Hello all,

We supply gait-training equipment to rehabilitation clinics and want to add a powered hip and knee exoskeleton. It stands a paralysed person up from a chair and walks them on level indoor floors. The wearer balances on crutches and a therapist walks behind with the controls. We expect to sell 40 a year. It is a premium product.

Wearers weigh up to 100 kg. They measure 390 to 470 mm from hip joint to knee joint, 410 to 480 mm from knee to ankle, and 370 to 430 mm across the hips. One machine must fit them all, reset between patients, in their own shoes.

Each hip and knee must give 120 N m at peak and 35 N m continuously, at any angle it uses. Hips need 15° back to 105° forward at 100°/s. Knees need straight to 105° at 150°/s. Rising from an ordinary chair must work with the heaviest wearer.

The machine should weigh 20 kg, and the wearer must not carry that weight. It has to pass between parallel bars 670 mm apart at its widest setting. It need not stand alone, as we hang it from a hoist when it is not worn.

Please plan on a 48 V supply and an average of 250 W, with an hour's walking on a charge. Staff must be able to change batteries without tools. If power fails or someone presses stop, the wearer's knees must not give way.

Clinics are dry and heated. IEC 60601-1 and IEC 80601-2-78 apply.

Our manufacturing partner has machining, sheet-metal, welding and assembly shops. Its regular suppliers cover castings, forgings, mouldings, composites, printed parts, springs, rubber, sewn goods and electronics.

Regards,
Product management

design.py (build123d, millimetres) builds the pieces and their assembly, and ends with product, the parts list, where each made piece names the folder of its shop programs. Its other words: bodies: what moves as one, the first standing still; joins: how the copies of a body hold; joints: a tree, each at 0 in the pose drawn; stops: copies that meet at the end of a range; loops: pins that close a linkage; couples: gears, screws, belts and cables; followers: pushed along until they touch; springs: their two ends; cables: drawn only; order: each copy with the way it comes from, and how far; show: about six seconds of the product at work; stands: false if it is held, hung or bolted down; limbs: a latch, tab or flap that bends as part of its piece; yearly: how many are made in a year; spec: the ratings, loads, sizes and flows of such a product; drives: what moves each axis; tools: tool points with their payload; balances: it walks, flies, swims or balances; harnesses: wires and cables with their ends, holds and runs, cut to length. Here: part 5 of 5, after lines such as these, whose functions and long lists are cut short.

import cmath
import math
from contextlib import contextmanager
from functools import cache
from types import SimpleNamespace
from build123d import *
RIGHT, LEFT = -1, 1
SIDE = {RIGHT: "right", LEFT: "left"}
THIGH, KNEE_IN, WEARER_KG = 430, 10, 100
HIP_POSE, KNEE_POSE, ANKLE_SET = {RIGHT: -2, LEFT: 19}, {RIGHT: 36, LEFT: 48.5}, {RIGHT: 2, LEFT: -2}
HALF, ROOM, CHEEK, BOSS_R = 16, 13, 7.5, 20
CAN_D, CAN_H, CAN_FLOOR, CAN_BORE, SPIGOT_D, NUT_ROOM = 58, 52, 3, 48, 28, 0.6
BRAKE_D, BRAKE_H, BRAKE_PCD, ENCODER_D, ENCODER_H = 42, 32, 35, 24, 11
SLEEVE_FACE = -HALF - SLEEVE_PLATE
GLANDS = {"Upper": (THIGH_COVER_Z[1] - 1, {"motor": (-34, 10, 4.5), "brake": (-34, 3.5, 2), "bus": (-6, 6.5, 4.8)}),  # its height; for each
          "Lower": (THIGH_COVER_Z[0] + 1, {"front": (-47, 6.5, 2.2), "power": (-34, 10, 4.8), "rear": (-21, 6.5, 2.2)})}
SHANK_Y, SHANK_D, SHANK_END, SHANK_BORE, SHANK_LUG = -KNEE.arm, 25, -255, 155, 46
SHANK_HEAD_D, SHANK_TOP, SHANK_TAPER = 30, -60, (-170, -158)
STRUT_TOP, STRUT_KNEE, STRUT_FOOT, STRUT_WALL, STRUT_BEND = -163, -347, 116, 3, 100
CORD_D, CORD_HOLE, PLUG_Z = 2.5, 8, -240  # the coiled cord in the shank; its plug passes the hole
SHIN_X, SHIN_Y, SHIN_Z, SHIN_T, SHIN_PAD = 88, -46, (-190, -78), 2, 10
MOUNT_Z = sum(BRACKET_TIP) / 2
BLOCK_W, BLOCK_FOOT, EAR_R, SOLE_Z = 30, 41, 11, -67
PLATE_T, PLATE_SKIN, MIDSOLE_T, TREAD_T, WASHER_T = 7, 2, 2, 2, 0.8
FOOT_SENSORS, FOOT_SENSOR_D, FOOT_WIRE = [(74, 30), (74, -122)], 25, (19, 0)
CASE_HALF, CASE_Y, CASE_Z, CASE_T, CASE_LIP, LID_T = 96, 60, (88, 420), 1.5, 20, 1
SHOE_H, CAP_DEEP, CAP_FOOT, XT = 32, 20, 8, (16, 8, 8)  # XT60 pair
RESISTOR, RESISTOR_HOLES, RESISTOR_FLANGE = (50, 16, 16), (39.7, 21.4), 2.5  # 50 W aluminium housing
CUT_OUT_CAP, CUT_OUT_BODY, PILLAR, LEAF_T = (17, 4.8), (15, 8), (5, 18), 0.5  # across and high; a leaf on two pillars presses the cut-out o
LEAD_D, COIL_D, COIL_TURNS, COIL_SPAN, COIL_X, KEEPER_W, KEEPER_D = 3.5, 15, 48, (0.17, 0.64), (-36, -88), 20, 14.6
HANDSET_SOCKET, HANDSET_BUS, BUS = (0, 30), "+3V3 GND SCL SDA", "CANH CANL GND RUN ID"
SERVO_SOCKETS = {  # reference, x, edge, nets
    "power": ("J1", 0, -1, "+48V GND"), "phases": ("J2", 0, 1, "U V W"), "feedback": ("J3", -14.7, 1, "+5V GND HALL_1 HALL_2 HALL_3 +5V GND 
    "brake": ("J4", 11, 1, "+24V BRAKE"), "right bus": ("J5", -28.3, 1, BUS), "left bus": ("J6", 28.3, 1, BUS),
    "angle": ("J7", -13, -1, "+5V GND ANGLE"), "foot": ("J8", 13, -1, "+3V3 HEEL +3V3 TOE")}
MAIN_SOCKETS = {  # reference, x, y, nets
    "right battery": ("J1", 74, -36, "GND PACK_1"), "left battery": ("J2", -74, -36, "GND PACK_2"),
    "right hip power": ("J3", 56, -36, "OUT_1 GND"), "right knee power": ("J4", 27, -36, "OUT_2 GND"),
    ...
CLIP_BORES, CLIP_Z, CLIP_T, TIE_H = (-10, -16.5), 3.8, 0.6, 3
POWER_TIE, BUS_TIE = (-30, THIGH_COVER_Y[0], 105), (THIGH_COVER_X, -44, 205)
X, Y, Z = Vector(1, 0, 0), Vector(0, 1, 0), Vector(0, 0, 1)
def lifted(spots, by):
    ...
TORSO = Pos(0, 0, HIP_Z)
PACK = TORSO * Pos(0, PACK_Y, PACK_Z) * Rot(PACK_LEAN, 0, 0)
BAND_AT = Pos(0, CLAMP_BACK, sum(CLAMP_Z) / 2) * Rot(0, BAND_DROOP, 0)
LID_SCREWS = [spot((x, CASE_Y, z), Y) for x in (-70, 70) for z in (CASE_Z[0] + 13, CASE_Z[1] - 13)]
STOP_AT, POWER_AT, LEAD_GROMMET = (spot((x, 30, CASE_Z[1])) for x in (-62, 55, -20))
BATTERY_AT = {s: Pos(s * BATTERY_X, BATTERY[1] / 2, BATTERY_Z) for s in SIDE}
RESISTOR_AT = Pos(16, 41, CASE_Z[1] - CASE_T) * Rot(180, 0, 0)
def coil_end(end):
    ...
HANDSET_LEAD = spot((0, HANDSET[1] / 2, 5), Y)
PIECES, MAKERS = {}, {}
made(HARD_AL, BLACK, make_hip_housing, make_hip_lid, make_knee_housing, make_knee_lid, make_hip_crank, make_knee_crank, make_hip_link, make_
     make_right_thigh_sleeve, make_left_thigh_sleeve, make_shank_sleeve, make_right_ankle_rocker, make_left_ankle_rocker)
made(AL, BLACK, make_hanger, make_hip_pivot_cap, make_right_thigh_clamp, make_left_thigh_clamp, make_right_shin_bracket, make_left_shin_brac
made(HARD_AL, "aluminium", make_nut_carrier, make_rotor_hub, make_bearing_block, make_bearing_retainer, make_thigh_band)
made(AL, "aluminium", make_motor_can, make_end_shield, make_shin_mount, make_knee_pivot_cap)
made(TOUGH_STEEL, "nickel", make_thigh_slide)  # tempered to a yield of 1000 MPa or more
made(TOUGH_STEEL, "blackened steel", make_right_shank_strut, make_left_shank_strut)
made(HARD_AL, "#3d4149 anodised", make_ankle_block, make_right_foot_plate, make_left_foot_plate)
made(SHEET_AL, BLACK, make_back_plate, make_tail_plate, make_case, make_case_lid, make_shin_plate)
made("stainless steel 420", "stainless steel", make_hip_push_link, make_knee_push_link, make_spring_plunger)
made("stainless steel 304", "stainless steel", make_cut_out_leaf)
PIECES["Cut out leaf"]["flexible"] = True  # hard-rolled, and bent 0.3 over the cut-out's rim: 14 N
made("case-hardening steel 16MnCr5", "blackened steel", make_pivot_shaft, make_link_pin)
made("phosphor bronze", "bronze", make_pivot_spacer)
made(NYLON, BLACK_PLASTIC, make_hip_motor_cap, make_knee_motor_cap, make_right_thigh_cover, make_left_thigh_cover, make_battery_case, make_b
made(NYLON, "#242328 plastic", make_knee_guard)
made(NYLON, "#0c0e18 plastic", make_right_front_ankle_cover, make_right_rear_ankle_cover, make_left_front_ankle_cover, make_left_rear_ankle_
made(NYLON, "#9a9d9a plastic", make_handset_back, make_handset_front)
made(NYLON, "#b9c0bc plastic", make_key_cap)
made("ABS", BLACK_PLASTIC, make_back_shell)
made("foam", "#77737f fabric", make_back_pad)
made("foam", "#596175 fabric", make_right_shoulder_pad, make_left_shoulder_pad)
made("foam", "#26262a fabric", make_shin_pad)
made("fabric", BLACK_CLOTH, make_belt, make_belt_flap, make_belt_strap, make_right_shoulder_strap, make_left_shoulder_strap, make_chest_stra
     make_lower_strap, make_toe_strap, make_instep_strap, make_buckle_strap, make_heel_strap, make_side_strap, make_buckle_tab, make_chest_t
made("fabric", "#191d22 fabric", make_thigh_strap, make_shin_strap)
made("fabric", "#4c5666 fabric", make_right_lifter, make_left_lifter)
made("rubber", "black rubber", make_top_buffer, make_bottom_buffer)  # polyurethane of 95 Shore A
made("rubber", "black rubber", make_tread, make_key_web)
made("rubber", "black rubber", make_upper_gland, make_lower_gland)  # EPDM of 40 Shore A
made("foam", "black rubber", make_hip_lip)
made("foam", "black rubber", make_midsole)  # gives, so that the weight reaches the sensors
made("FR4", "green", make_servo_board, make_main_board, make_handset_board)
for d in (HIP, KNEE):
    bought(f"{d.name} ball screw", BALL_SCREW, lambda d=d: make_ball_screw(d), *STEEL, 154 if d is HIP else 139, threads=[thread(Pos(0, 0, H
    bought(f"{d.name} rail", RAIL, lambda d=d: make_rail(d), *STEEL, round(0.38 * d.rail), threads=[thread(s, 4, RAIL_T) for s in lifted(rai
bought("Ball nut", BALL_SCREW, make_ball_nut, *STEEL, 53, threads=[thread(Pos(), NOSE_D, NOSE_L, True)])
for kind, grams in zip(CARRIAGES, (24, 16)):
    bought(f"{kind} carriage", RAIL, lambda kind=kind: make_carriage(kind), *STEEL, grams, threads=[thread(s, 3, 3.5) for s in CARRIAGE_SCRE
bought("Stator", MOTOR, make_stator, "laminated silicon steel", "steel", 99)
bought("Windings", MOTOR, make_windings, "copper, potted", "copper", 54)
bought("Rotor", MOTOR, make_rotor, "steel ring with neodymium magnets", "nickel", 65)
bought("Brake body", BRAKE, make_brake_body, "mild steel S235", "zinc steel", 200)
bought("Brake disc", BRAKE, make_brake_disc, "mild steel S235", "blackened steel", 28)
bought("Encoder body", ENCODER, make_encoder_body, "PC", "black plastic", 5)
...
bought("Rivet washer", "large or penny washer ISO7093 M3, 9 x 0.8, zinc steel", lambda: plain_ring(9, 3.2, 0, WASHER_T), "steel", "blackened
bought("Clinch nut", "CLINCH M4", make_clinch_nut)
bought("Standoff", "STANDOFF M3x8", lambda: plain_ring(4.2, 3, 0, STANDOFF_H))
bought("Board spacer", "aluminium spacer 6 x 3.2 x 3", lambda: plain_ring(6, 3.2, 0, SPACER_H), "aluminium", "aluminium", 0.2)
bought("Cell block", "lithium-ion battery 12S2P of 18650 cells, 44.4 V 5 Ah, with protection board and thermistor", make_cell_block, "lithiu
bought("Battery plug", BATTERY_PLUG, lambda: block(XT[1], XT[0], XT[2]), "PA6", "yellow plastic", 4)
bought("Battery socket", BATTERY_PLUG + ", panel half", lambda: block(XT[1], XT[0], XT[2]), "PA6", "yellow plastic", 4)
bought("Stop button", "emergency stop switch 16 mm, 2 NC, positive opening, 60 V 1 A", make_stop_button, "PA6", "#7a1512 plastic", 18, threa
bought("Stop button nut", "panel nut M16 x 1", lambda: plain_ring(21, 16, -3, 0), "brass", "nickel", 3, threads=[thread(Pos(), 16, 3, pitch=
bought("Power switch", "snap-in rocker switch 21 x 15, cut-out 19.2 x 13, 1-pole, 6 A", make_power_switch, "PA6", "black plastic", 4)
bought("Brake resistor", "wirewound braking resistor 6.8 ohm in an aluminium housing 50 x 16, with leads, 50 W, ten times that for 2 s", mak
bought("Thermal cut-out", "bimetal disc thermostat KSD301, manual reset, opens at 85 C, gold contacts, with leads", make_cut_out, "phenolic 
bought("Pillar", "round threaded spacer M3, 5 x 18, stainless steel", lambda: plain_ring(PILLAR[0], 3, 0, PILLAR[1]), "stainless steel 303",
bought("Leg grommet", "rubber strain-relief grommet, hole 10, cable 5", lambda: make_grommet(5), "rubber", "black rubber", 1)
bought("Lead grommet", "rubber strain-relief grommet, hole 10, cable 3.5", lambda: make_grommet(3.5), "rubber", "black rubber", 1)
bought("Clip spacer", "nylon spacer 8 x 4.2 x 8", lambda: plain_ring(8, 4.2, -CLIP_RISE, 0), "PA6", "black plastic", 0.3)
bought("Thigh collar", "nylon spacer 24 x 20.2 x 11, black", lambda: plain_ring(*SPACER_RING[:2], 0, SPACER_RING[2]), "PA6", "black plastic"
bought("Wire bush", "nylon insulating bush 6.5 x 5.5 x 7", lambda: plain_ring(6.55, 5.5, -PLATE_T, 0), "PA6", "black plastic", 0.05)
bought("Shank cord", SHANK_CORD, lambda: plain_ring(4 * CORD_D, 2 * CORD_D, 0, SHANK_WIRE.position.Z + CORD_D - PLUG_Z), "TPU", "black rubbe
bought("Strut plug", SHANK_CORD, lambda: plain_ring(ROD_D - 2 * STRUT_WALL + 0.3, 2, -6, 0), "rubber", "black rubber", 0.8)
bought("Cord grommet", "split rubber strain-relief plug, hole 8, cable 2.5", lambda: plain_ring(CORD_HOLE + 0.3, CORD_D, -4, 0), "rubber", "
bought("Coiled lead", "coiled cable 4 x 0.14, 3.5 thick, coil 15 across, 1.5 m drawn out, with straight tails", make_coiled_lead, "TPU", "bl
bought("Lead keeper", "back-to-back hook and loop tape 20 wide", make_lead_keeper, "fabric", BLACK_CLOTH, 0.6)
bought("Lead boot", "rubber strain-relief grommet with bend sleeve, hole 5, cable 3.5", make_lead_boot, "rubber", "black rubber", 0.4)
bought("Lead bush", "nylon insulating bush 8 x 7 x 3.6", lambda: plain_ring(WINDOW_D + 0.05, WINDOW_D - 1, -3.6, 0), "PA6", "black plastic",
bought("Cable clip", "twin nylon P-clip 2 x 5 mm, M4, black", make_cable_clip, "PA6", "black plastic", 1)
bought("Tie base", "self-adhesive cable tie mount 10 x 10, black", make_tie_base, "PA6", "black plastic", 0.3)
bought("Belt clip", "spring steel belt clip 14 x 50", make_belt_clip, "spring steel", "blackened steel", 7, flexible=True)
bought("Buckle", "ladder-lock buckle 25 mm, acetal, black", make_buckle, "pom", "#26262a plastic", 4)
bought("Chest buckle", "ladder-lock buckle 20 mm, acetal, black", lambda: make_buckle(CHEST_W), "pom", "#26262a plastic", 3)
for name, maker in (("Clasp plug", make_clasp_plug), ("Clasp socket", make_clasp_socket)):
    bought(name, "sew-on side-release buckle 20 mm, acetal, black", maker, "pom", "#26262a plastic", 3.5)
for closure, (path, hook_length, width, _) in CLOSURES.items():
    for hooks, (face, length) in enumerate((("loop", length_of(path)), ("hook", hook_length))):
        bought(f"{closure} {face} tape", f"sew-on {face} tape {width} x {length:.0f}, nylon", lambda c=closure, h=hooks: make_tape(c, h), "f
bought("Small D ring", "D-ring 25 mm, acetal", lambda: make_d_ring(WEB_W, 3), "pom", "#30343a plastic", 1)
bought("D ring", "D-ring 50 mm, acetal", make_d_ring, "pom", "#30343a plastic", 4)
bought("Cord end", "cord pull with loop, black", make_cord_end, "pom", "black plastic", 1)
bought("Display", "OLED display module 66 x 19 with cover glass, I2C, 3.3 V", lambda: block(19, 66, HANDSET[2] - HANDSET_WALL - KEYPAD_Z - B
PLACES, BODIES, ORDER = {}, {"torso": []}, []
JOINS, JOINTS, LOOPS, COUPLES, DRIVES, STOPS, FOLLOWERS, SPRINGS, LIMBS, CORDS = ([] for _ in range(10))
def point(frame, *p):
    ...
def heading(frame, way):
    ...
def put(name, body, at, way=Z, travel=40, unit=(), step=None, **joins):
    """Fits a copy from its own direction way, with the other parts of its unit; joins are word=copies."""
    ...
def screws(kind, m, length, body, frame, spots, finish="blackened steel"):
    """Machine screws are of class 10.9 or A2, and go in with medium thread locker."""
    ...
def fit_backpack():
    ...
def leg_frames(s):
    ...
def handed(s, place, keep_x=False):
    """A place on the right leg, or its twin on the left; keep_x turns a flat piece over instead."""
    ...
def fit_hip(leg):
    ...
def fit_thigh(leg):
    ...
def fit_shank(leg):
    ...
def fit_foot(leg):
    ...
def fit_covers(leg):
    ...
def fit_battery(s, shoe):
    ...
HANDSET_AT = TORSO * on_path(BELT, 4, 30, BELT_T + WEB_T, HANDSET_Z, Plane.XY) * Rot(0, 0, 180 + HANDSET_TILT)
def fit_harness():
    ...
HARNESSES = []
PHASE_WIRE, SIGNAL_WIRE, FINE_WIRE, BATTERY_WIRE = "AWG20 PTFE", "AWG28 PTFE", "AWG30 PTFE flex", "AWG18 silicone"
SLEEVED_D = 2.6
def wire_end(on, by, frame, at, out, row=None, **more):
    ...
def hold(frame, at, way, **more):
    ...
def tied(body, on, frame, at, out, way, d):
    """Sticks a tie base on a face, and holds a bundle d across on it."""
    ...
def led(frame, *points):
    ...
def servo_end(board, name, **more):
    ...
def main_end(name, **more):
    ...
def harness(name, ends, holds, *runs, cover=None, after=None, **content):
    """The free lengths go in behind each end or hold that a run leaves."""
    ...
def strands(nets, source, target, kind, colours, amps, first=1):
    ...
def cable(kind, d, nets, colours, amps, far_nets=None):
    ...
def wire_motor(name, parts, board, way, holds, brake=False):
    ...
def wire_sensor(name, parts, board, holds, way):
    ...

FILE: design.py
def wire_side(leg, k):
    s, side, knee, hip_board = leg.s, leg.side, leg.knee, f"Servo board-{k}"
    cover = f"{leg.Side} thigh cover-1"
    in_case = lambda x, z, way, d: tied("torso", "Case-1", PACK, (s * x, CASE_T, z), Y, way, d)
    on_back = lambda z, d: tied("torso", "Back plate-1", PACK, (s * 126, 0, z), Y, X * -s, d)
    pack = lambda *points: led(PACK, *((s * x, y, z) for x, y, z in points))
    outer = lambda frame, *points: led(frame, *((s * x, y, z) for x, y, z in points))

    def through(end, lead, way):
        height, bores = GLANDS[end]
        return hold(knee, (s * (bores[lead][1] - SLEEVE_FACE), bores[lead][0], height), way, by=leg.glands[end])

    battery = PACK * BATTERY_AT[s]
    ends = {"cells": wire_end(f"Cell block-{k}", "lead", battery, (13, 0, CAP_DEEP), -Z, Y, pitch=7), "plug": wire_end(f"Battery plug-{k}", "solder", battery, (0, 0, 0), Z, Y, pitch=7)}
    harness(f"{side} cells", ends, {}, ["cells", *led(battery, (9, 11, 9), (-8, 13, 8), (-14, 0, 12), (-5, -2, 15)), "plug"], after=f"Battery plug-{k}",
            wires=strands(f"GND PACK_{k}", "cells", "plug", BATTERY_WIRE, "black red", 10))
    ends = {"socket": wire_end(f"Battery socket-{k}", "solder", battery, (0, 0, -CAP_FOOT - XT[2]), -Z, Y, pitch=7), "main": main_end(f"{side} battery")}
    harness(f"{side} battery", ends, {}, ["socket", *pack((122, 32, 120), (100, 33, 116), (88, 40, 140), (86, 48, 250), (76, 46, 292)), "main"],
            cover={"socket": "braid"}, wires=strands(f"GND PACK_{k}", "socket", "main", BATTERY_WIRE, "black red", 10))

    wire_motor(f"{side} hip motor", leg.hip_drive, hip_board, [*pack((198, 6, 99), (174, 42, 104), (148, 10, 103)), "back", *pack((72, 12, 101))],
               {"back": on_back(103, 4.8), "fork": hold(PACK, (s * 54 - 4, 14, 118), Z)}, brake=True)
    wire_motor(f"{side} knee motor", leg.knee_drive, leg.servo, outer(knee, (10, -60, 243), (26, -42, 238)), {"fork": through("Upper", "motor", -Z)})
    ends = {"coil": wire_end(leg.knee_drive.brake, "lead", leg.knee_drive.motor, (BRAKE_D / 2, 0, CAN_H + 17), X, Y, pitch=1.5), "brake": servo_end(leg.servo, "brake", fitted_in_place=True)}
    harness(f"{side} brake", ends, {"gland": through("Upper", "brake", -Z)}, ["coil", *outer(knee, (3, -74, 288), (5, -66, 255), (10, -54, 238), (22, -38, 232)), "gland"], ["gland", "brake"],
            cover={"coil": "sleeve"}, wires=strands("+24V BRAKE", "coil", "brake", SIGNAL_WIRE, "black black", 0.4))

    drive, wall = leg.hip_drive.frame, -s * HALF
    skin = leg.hip_drive.lid if s == RIGHT else leg.hip_drive.housing
    holds = {"front": tied(leg.hip_body, skin, drive, (44, 52, wall), Z * -s, (1, 0.5, 0), SLEEVED_D), "rear": tied(leg.hip_body, skin, drive, (84, 145, wall), Z * -s, (0.4, 1, 0), SLEEVED_D),
             "back": on_back(92, SLEEVED_D), "side": hold(PACK, (s * 92, CASE_T + SLEEVED_D / 2 + 0.4, 170), Z, by="tape", on="Case-1"), "case": in_case(90, 256, Z, SLEEVED_D)}
    way = [*led(drive, (-2, 36, -9), (12, 46, 1.2 * wall)), "front", "rear", *pack((184, -8, 92), (168, 26, 93), (146, 6, 92)), "back", *pack((98, 13, 110), (92, 9, 140)), "side", "case", *pack((86, 10, 274), (72, 13, 272))]
    wire_sensor(f"{side} hip sensor", leg.hip_drive, hip_board, holds, way)
    wire_sensor(f"{side} knee sensor", leg.knee_drive, leg.servo, {"gland": through("Lower", "rear" if s == RIGHT else "front", Z)},
                [*led(knee, (-9, 8, 41)), *outer(knee, (20, 6, 48), (27, -32 - 9 * s, 58)), "gland"])

    power, bus = MAIN_SOCKETS[f"{side} hip power"][3], MAIN_SOCKETS[f"{side} hip bus"][3]
    harness(f"{side} hip power", {"main": main_end(f"{side} hip power"), "far": servo_end(hip_board, "power")}, {}, ["main", *pack((56, 42, 290), (55, 28, 276)), "far"],
            wires=strands(power.replace(" ", ">+48V "), "main", "far", "AWG20 silicone", "red black", 4))
    harness(f"{side} hip bus", {"main": main_end(f"{side} hip bus"), "far": servo_end(hip_board, f"{SIDE[-s]} bus", keyed="both sockets are in parallel")},
            {"top": in_case(42, 258, -Z, 2.1), "case": in_case(42, 126, -Z, 2.1)}, ["main", *pack((42, 24, 284)), "top", "case", *pack((34, 9, 113)), "far"], cover={"main": "twisted"}, wires=strands(bus + ">ID", "main", "far", SIGNAL_WIRE, "yellow green black red white", 0.05))

    for name, x, bore in (("power", 30, 0), ("bus", 10, 1)):
        clips = {where: hold(at, (0, CLIP_BORES[bore], CLIP_Z), X, by=clip) for where, (clip, at) in (("hip", leg.hip_clip), ("thigh", leg.thigh_clip))}
        grommet = f"Leg grommet-{(s * x + 50) // 20}"
        holds = {"case": in_case(14 - 8.5 * bore, 196 + 14 * bore, -Z, 5), "grommet": hold(PACK, (s * x, 26, CASE_Z[0]), -Z, by=grommet), **clips}
        way = [*pack((x / 2 + 5, 48 - 10 * bore, 272)), "case", "grommet", *pack((x + 20, 36, 30 - 12 * bore), (135, 58, 16 - 8 * bore), (222, 42, 34 - 7 * bore)), "hip",
               *outer(leg.hip, (40, 60, 45 - 6 * bore), (54, 4 + 8 * bore, -15), (38, 22 + 7 * bore, -85)), "thigh"]
        if name == "power":
            holds["cover"] = hold(knee * handed(s, Pos(POWER_TIE)), (0, -2.6, 0), -Z, tie=cover, after=cover)
            way += [*outer(knee, (48, 18, 228), (54, -45, 196), (44, -82, 150)), "cover", *outer(knee, (30, -76, 62), (30, -55, 48), (31, -36, 62)), "gland"]
            holds["gland"] = through("Lower", name, Z)
            cores = cable("2x0.5 robot cable", 5, MAIN_SOCKETS[f"{side} knee power"][3], "red black", 4, SERVO_SOCKETS["power"][3])
        else:
            holds["cover"] = hold(knee * handed(s, Pos(BUS_TIE)), (s * 2.6, 0, 0), Z, tie=cover, after=cover)
            way += [*outer(knee, (40, 38, 190), (49, -4, 150)), "cover", *outer(knee, (42, -36, 238), (32, -12, 238)), "gland"]
            holds["gland"] = through("Upper", name, -Z)
            cores = cable("5x0.14 twisted robot cable", 5, MAIN_SOCKETS[f"{side} knee bus"][3], "yellow green black red white", 0.05, BUS)
        ends = {"main": main_end(f"{side} knee {name}", fitted_in_place=True), "far": servo_end(leg.servo, f"{side} bus" if bore else name, keyed="by its size", fitted_in_place=True)}
        harness(f"{side} leg {name}", ends, holds, ["main", *way, "far"], cables=cores)

    ends = {"main": wire_end(leg.cord, "lead", leg.cord_exit, (0, 0, 2 * CORD_D - SHANK_HEAD_D / 2), Z, X, pitch=0.6), "far": servo_end(leg.servo, "foot", fitted_in_place=True)}
    holds = {"sleeve": hold(leg.cord_exit, (0, 0, -2), Z, by=leg.grommet), "gland": through("Lower", "front" if s == RIGHT else "rear", Z),
             "knee": tied(leg.sleeve_body, leg.knee_drive.housing if s == RIGHT else leg.knee_drive.lid, knee, (s * HALF, -32, 42), X * s, Z, CORD_D)}
    harness(f"{side} shank", ends, holds, ["main", "sleeve", *outer(leg.shank, (34, 6, -80), (28, 0, 0)), "knee", "gland", "far"],
            cables=cable("4x0.05 robot cable", CORD_D, SERVO_SOCKETS["foot"][3], "red white brown blue", 0.01))


def wire_foot(leg):
    """From the heel and toe pads to the coiled cord, while both ends of the strut are open."""
    s, under = leg.s, SOLE_Z - PLATE_T - MIDSOLE_T / 2
    ends, runs = {"cord": wire_end(leg.plug, "lead", leg.shank, (0, SHANK_Y, PLUG_Z - 6), -Z, X, pitch=0.7)}, []
    holds = {"plate": hold(leg.foot, (-s * FOOT_WIRE[0], FOOT_WIRE[1], SOLE_Z), Z, by="glue", on=leg.plate_bush),
             "ankle": tied(leg.foot_body, leg.block, leg.foot, (-s * BLOCK_W / 2, 0, -34), X * -s, Z, SLEEVED_D)}
    for pad, copy, (x, y) in zip(("heel", "toe"), leg.foot_sensors, FOOT_SENSORS):
        centre, hole = Vector(-s * x, y, under), Vector(-s * FOOT_WIRE[0], FOOT_WIRE[1], under)
        out = (hole - centre).normalized()
        ends[pad] = wire_end(copy, "solder", leg.foot, centre + out * FOOT_SENSOR_D / 2, out, out.cross(Z), pitch=1)
        holds[f"{pad} channel"] = hold(leg.foot, hole - out * 11, out, by="tape", on=leg.plate)
        runs.append([pad, f"{pad} channel", point(leg.foot, *(hole - out * 2)), "plate"])
    way = led(leg.ankle, *((s * x, 0, z) for x, z in ((-17, 0), (-12, 19), (0, 23), (10, 28), (20, 52)))) + led(leg.shank, (s * 2, SHANK_Y - 1, STRUT_KNEE))
    wires = strands("+3V3 HEEL", "heel", "cord", FINE_WIRE, "red white", 0.01) + strands("+3V3 TOE", "toe", "cord", FINE_WIRE, "brown blue", 0.01, 3)
    harness(f"{leg.side} foot", ends, holds, *runs, ["plate", "ankle", *way, "cord"], cover={"plate": "sleeve"}, wires=wires)


def wire_controls():
    ends = {"button": wire_end("Stop button-1", "solder", PACK * STOP_AT, (0, 0, -24), -Z, X, pitch=3), "main": main_end("stop")}
    harness("stop", ends, {}, ["button", *led(PACK, (-62, 36, 378)), "main"], wires=strands(MAIN_SOCKETS["stop"][3], "button", "main", "AWG26 silicone", "yellow yellow orange black", 0.01))
    ends = {"switch": wire_end("Power switch-1", "solder", PACK * POWER_AT, (0, 0, -17.1), -Z, X, pitch=7), "main": main_end("switch")}
    harness("switch", ends, {}, ["switch", *led(PACK, (54, 36, 380)), "main"], wires=strands(MAIN_SOCKETS["switch"][3], "switch", "main", "AWG24 silicone", "orange orange", 0.01))
    ends = {"resistor": wire_end("Brake resistor-1", "lead", PACK * RESISTOR_AT, (-RESISTOR[0] / 2, 0, RESISTOR[2] / 2), -X, Y, pitch=3), "main": main_end("resistor")}
    harness("resistor", ends, {}, ["resistor", *led(PACK, (-22, 45, 400), (-8, 48, 366)), "main"], wires=strands(MAIN_SOCKETS["resistor"][3], "resistor", "main", PHASE_WIRE, "white white", 2.7))
    ends = {"cut-out": wire_end("Thermal cut-out-1", "lead", PACK * RESISTOR_AT, (CUT_OUT_BODY[0] / 2, 0, RESISTOR[2] + 10.5), X, Y, pitch=3), "main": main_end("cut-out")}
    harness("cut-out", ends, {}, ["cut-out", *led(PACK, (35, 35, 382)), "main"], wires=strands(MAIN_SOCKETS["cut-out"][3], "cut-out", "main", "AWG24 PTFE", "orange orange", 0.01))
    lead = "4x0.14 flex cable", LEAD_D, MAIN_SOCKETS["handset"][3], "red black yellow green", 0.05
    rear, front = (wire_end("Coiled lead-1", "lead", TORSO * coil_end(end), (0, 0, 0), Z * way, X, pitch=0.8) for end, way in ((0, -1), (1, 1)))
    harness("shoulder", {"main": main_end("handset", fitted_in_place=True), "far": rear}, {"grommet": hold(PACK * LEAD_GROMMET, (0, 0, 0), Z, by="Lead grommet-1")},
            ["main", *led(PACK, (-24, 30, 388)), "grommet", *led(PACK, (-26, 22, 475)), "far"], after="@handset", cables=cable(*lead))
    harness("handset", {"main": front, "far": {"board": "Handset board-1", "ref": "J1", "fitted_in_place": True}}, {"boot": hold(HANDSET_AT * HANDSET_LEAD, (0, 0, 3), Z, by="Lead boot-1")},
            ["main", *led(TORSO, (-66, -72, 330)), "boot", "far"], after="@handset", cables=cable(*lead, HANDSET_BUS))


# ======== The whole, from the pelvis outward
LEGS = [leg_frames(s) for s in SIDE]
ON_BODY = {f"{leg.side} {axis}": body for leg in LEGS for axis, body in (("hip", leg.hip_body), ("knee", leg.sleeve_body))}
fit_backpack()
for fit in (fit_hip, fit_thigh, fit_shank, fit_foot):
    for leg in LEGS:
        fit(leg)
for k, leg in enumerate(LEGS, 1):
    wire_side(leg, k)
    fit_covers(leg)
fit_harness()
wire_controls()
put("Case lid", "torso", PACK, Y, 80)
screws("Button", 4, 8, "torso", PACK, lifted(LID_SCREWS, LID_T))
for k, s in enumerate(SIDE, 1):
    fit_battery(s, f"Battery shoe-{k}")


def stride(right_hip, right_knee, left_hip, left_knee, seconds):
    """A pose of the gait, in degrees of flexion from standing."""
    angles = {RIGHT: (right_hip, right_knee), LEFT: (left_hip, left_knee)}
    move = {f"{SIDE[s]} {axis}": angle - pose[s] for s in SIDE for axis, angle, pose in zip(("hip", "knee"), angles[s], (HIP_POSE, KNEE_POSE))}
    return {"move": move, "seconds": seconds}


def wearer_loads(leg):
    """Half the wearer sits on the thigh band, or leans on the shin plate, while standing up."""
    cuffs = (leg.band, leg.thigh, Y, (BAND_AT * Pos(110, 14.6)).position), (leg.shin_plate, leg.shank, -Y, (SHIN_X, SHIN_Y, MOUNT_Z))
    return [{"on": cuff, "newtons": 5 * WEARER_KG, "way": heading(frame, way), "at": point(frame, -leg.s * x, y, z)} for cuff, frame, way, (x, y, z) in cuffs]


def copies(name):
    piece = MAKERS[name]()
    return [place * piece for place in PLACES[name]]


if __name__ == "__main__":
    assembly = Compound(children=[
        *copies("Pelvis bar"),  # Pelvis bar
        *copies("Back plate"),  # Back plate
        *copies("Button screw M5x12"),  # Button screw M5x12
        *copies("Tail plate"),  # Tail plate
        *copies("Button screw M4x12"),  # Button screw M4x12
        *copies("Hanger"),  # Hanger
        *copies("Clinch nut"),  # Clinch nut
        *copies("Case"),  # Case
        *copies("Standoff"),  # Standoff
        *copies("Leg grommet"),  # Leg grommet
        *copies("Lead grommet"),  # Lead grommet
        *copies("Stop button"),  # Stop button
        *copies("Stop button nut"),  # Stop button nut
        *copies("Power switch"),  # Power switch
        *copies("Brake resistor"),  # Brake resistor
        *copies("Button screw M3x10"),  # Button screw M3x10
        *copies("Pillar"),  # Pillar
        *copies("Thermal cut-out"),  # Thermal cut-out
        *copies("Cut out leaf"),  # Cut out leaf
        *copies("Button screw M3x6"),  # Button screw M3x6
        *copies("Main board"),  # Main board
        *copies("Servo board"),  # Servo board
        *copies("Battery shoe"),  # Battery shoe
        *copies("Battery socket"),  # Battery socket
        *copies("Tapping screw 2.9x9.5"),  # Tapping screw 2.9x9.5
        *copies("Belt flap"),  # Belt flap
        *copies("Rivet washer"),  # Rivet washer
        *copies("Belt rivet"),  # Belt rivet
        *copies("Belt"),  # Belt
        *copies("Belt loop tape"),  # Belt loop tape
        *copies("Belt hook tape"),  # Belt hook tape
        *copies("Back shell"),  # Back shell
        *copies("Button screw M4x10"),  # Button screw M4x10
        *copies("Hip housing"),  # Hip housing
        *copies("Joint sensor"),  # Joint sensor
        *copies("Button screw M3x8"),  # Button screw M3x8
        *copies("Bottom buffer"),  # Bottom buffer
        *copies("Top buffer"),  # Top buffer
        *copies("Hip lip"),  # Hip lip
        *copies("Hip crank"),  # Hip crank
        *copies("Pivot shaft"),  # Pivot shaft
        *copies("Pivot spacer"),  # Pivot spacer
        *copies("Sensor ring"),  # Sensor ring
        *copies("Needle bearing"),  # Needle bearing
        *copies("Link pin"),  # Link pin
        *copies("Hip push link"),  # Hip push link
        *copies("Long carriage"),  # Long carriage
        *copies("Short carriage"),  # Short carriage
        *copies("Hip rail"),  # Hip rail
        *copies("Nut carrier"),  # Nut carrier
        *copies("Countersunk screw M3x8"),  # Countersunk screw M3x8
        *copies("Hip ball screw"),  # Hip ball screw
        *copies("Ball nut"),  # Ball nut
        *copies("Circlip"),  # Circlip
        *copies("Countersunk screw M4x14"),  # Countersunk screw M4x14
        *copies("Bearing block"),  # Bearing block
        *copies("Thrust bearing outer"),  # Thrust bearing outer
        *copies("Thrust bearing inner"),  # Thrust bearing inner
        *copies("Bearing retainer"),  # Bearing retainer
        *copies("Countersunk screw M4x20"),  # Countersunk screw M4x20
        *copies("Key"),  # Key
        *copies("Motor can"),  # Motor can
        *copies("Stator"),  # Stator
        *copies("Windings"),  # Windings
        *copies("Lead bush"),  # Lead bush
        *copies("Countersunk screw M3x10"),  # Countersunk screw M3x10
        *copies("Rotor hub"),  # Rotor hub
        *copies("Rotor"),  # Rotor
        *copies("Locknut"),  # Locknut
        *copies("End shield"),  # End shield
        *copies("Tail bearing outer"),  # Tail bearing outer
        *copies("Tail bearing inner"),  # Tail bearing inner
        *copies("Brake body"),  # Brake body
        *copies("Brake disc"),  # Brake disc
        *copies("Cap screw M3x35"),  # Cap screw M3x35
        *copies("Encoder body"),  # Encoder body
        *copies("Encoder disc"),  # Encoder disc
        *copies("Lid dowel"),  # Lid dowel
        *copies("Hip lid"),  # Hip lid
        *copies("Pivot bearing"),  # Pivot bearing
        *copies("Hip pivot cap"),  # Hip pivot cap
        *copies("Countersunk screw M5x12"),  # Countersunk screw M5x12
        *copies("Hip link"),  # Hip link
        *copies("Cap screw M5x16"),  # Cap screw M5x16
        *copies("Right hip slide"),  # Right hip slide
        *copies("Cap screw M6x30"),  # Cap screw M6x30
        *copies("Washer M6"),  # Washer M6
        *copies("Cap screw M6x25"),  # Cap screw M6x25
        *copies("Clip spacer"),  # Clip spacer
        *copies("Cable clip"),  # Cable clip
        *copies("Button screw M4x16"),  # Button screw M4x16
        *copies("Left hip slide"),  # Left hip slide
        *copies("Thigh slide"),  # Thigh slide
        *copies("Neck pin"),  # Neck pin
        *copies("Thigh collar"),  # Thigh collar
        *copies("Clamp key"),  # Clamp key
        *copies("Right thigh clamp"),  # Right thigh clamp
        *copies("Cap screw M4x16"),  # Cap screw M4x16
        *copies("Thigh band"),  # Thigh band
        *copies("Button screw M5x16"),  # Button screw M5x16
        *copies("Thigh strap"),  # Thigh strap
        *copies("Band rivet"),  # Band rivet
        *copies("Thigh loop tape"),  # Thigh loop tape
        *copies("Thigh hook tape"),  # Thigh hook tape
        *copies("Knee housing"),  # Knee housing
        *copies("Knee crank"),  # Knee crank
        *copies("Knee push link"),  # Knee push link
        *copies("Knee rail"),  # Knee rail
        *copies("Knee ball screw"),  # Knee ball screw
        *copies("Knee lid"),  # Knee lid
        *copies("Knee pivot cap"),  # Knee pivot cap
        *copies("Knee guard"),  # Knee guard
        *copies("Tapping screw 2.9x13"),  # Tapping screw 2.9x13
        *copies("Right thigh sleeve"),  # Right thigh sleeve
        *copies("Countersunk screw M5x25"),  # Countersunk screw M5x25
        *copies("Board spacer"),  # Board spacer
        *copies("Upper gland"),  # Upper gland
        *copies("Lower gland"),  # Lower gland
        *copies("Dog screw"),  # Dog screw
        *copies("Left thigh clamp"),  # Left thigh clamp
        *copies("Left thigh sleeve"),  # Left thigh sleeve
        *copies("Shank sleeve"),  # Shank sleeve
        *copies("Shin key"),  # Shin key
        *copies("Right shin bracket"),  # Right shin bracket
        *copies("Shin plate"),  # Shin plate
        *copies("Shin mount"),  # Shin mount
        *copies("Shin pad"),  # Shin pad
        *copies("Shin strap"),  # Shin strap
        *copies("Shin loop tape"),  # Shin loop tape
        *copies("Shin hook tape"),  # Shin hook tape
        *copies("Cord end"),  # Cord end
        *copies("Left shin bracket"),  # Left shin bracket
        *copies("Right foot plate"),  # Right foot plate
        *copies("Wire bush"),  # Wire bush
        *copies("Ankle block"),  # Ankle block
        *copies("Countersunk screw M5x16"),  # Countersunk screw M5x16
        *copies("Buckle strap"),  # Buckle strap
        *copies("Buckle"),  # Buckle
        *copies("Buckle tab"),  # Buckle tab
        *copies("Toe strap"),  # Toe strap
        *copies("Rivet"),  # Rivet
        *copies("Instep strap"),  # Instep strap
        *copies("Side strap"),  # Side strap
        *copies("Heel strap"),  # Heel strap
        *copies("Midsole"),  # Midsole
        *copies("Foot sensor"),  # Foot sensor
        *copies("Ankle spring"),  # Ankle spring
        *copies("Spring plunger"),  # Spring plunger
        *copies("Right ankle rocker"),  # Right ankle rocker
        *copies("Ankle washer"),  # Ankle washer
        *copies("Ankle pin"),  # Ankle pin
        *copies("Right shank strut"),  # Right shank strut
        *copies("Strut plug"),  # Strut plug
        *copies("Shank cord"),  # Shank cord
        *copies("Button screw M4x30"),  # Button screw M4x30
        *copies("Nut M4"),  # Nut M4
        *copies("Thrust screw"),  # Thrust screw
        *copies("Tie base"),  # Tie base
        *copies("Cord grommet"),  # Cord grommet
        *copies("Left foot plate"),  # Left foot plate
        *copies("Left ankle rocker"),  # Left ankle rocker
        *copies("Left shank strut"),  # Left shank strut
        *copies("Hip motor cap"),  # Hip motor cap
        *copies("Knee motor cap"),  # Knee motor cap
        *copies("Tread"),  # Tread
        *copies("Right front ankle cover"),  # Right front ankle cover
        *copies("Right rear ankle cover"),  # Right rear ankle cover
        *copies("Right thigh cover"),  # Right thigh cover
        *copies("Button screw M3x25"),  # Button screw M3x25
        *copies("Left front ankle cover"),  # Left front ankle cover
        *copies("Left rear ankle cover"),  # Left rear ankle cover
        *copies("Left thigh cover"),  # Left thigh cover
        *copies("Right shoulder strap"),  # Right shoulder strap
        *copies("Left shoulder strap"),  # Left shoulder strap
        *copies("Anchor washer"),  # Anchor washer
        *copies("Back pad"),  # Back pad

        *copies("Right shoulder pad"),  # Right shoulder pad
        *copies("Right lifter"),  # Right lifter
        *copies("Lower strap"),  # Lower strap
        *copies("Small D ring"),  # Small D ring
        *copies("Left shoulder pad"),  # Left shoulder pad
        *copies("Left lifter"),  # Left lifter
        *copies("Clasp socket"),  # Clasp socket
        *copies("Clasp plug"),  # Clasp plug
        *copies("Chest buckle"),  # Chest buckle
        *copies("Chest tab"),  # Chest tab
        *copies("Chest strap"),  # Chest strap
        *copies("Coiled lead"),  # Coiled lead
        *copies("Lead keeper"),  # Lead keeper
        *copies("Belt strap"),  # Belt strap
        *copies("D ring"),  # D ring
        *copies("Handset front"),  # Handset front
        *copies("Key web"),  # Key web
        *copies("Key cap"),  # Key cap
        *copies("Handset board"),  # Handset board
        *copies("Display"),  # Display
        *copies("Handset back"),  # Handset back
        *copies("Lead boot"),  # Lead boot
        *copies("Belt clip"),  # Belt clip
        *copies("Tapping screw 2.2x9.5"),  # Tapping screw 2.2x9.5
        *copies("Case lid"),  # Case lid
        *copies("Button screw M4x8"),  # Button screw M4x8
        *copies("Battery cap"),  # Battery cap
        *copies("Battery plug"),  # Battery plug
        *copies("Cell block"),  # Cell block
        *copies("Battery case"),  # Battery case
        *copies("Battery strap"),  # Battery strap
        *copies("Battery loop tape"),  # Battery loop tape
        *copies("Battery hook tape"),  # Battery hook tape
    ])

product = {
    "name": "Ekso powered hip and knee exoskeleton",
    "yearly": 40,
    "pieces": PIECES, "bodies": BODIES, "joins": JOINS, "joints": JOINTS, "stops": STOPS, "loops": LOOPS, "couples": COUPLES,
    "followers": FOLLOWERS, "springs": SPRINGS, "limbs": LIMBS, "drives": DRIVES, "cables": CORDS, "harnesses": HARNESSES, "order": ORDER,
    "stands": False,  # it hangs by its cord
    "balances": True,  # it walks; the wearer keeps the balance with crutches
    "tools": [{"on": "Back pad-1", "at": point(TORSO, 0, 0, 100), "payload_kg": WEARER_KG}],  # the wearer, whose own bones carry most of this
    "show": [stride(-12, 5, 25, 5, 0.7), stride(25, 62, 0, 3, 0.8), stride(25, 5, -12, 5, 0.7), stride(0, 3, 25, 62, 0.8), stride(0, 2, 0, 2, 0.6),
             stride(90, 90, 90, 90, 1.3), stride(0, 2, 0, 2, 1.3)],
    "spec": {"grams": 20000, "volts": 48, "watts": 250, "run_hours": 1,  # the power in walking is an estimate
             "loads": [{"joint": drive["joint"], "newton_metres": drive["peak"]} for drive in DRIVES] + [load for leg in LEGS for load in wearer_loads(leg)]},
}
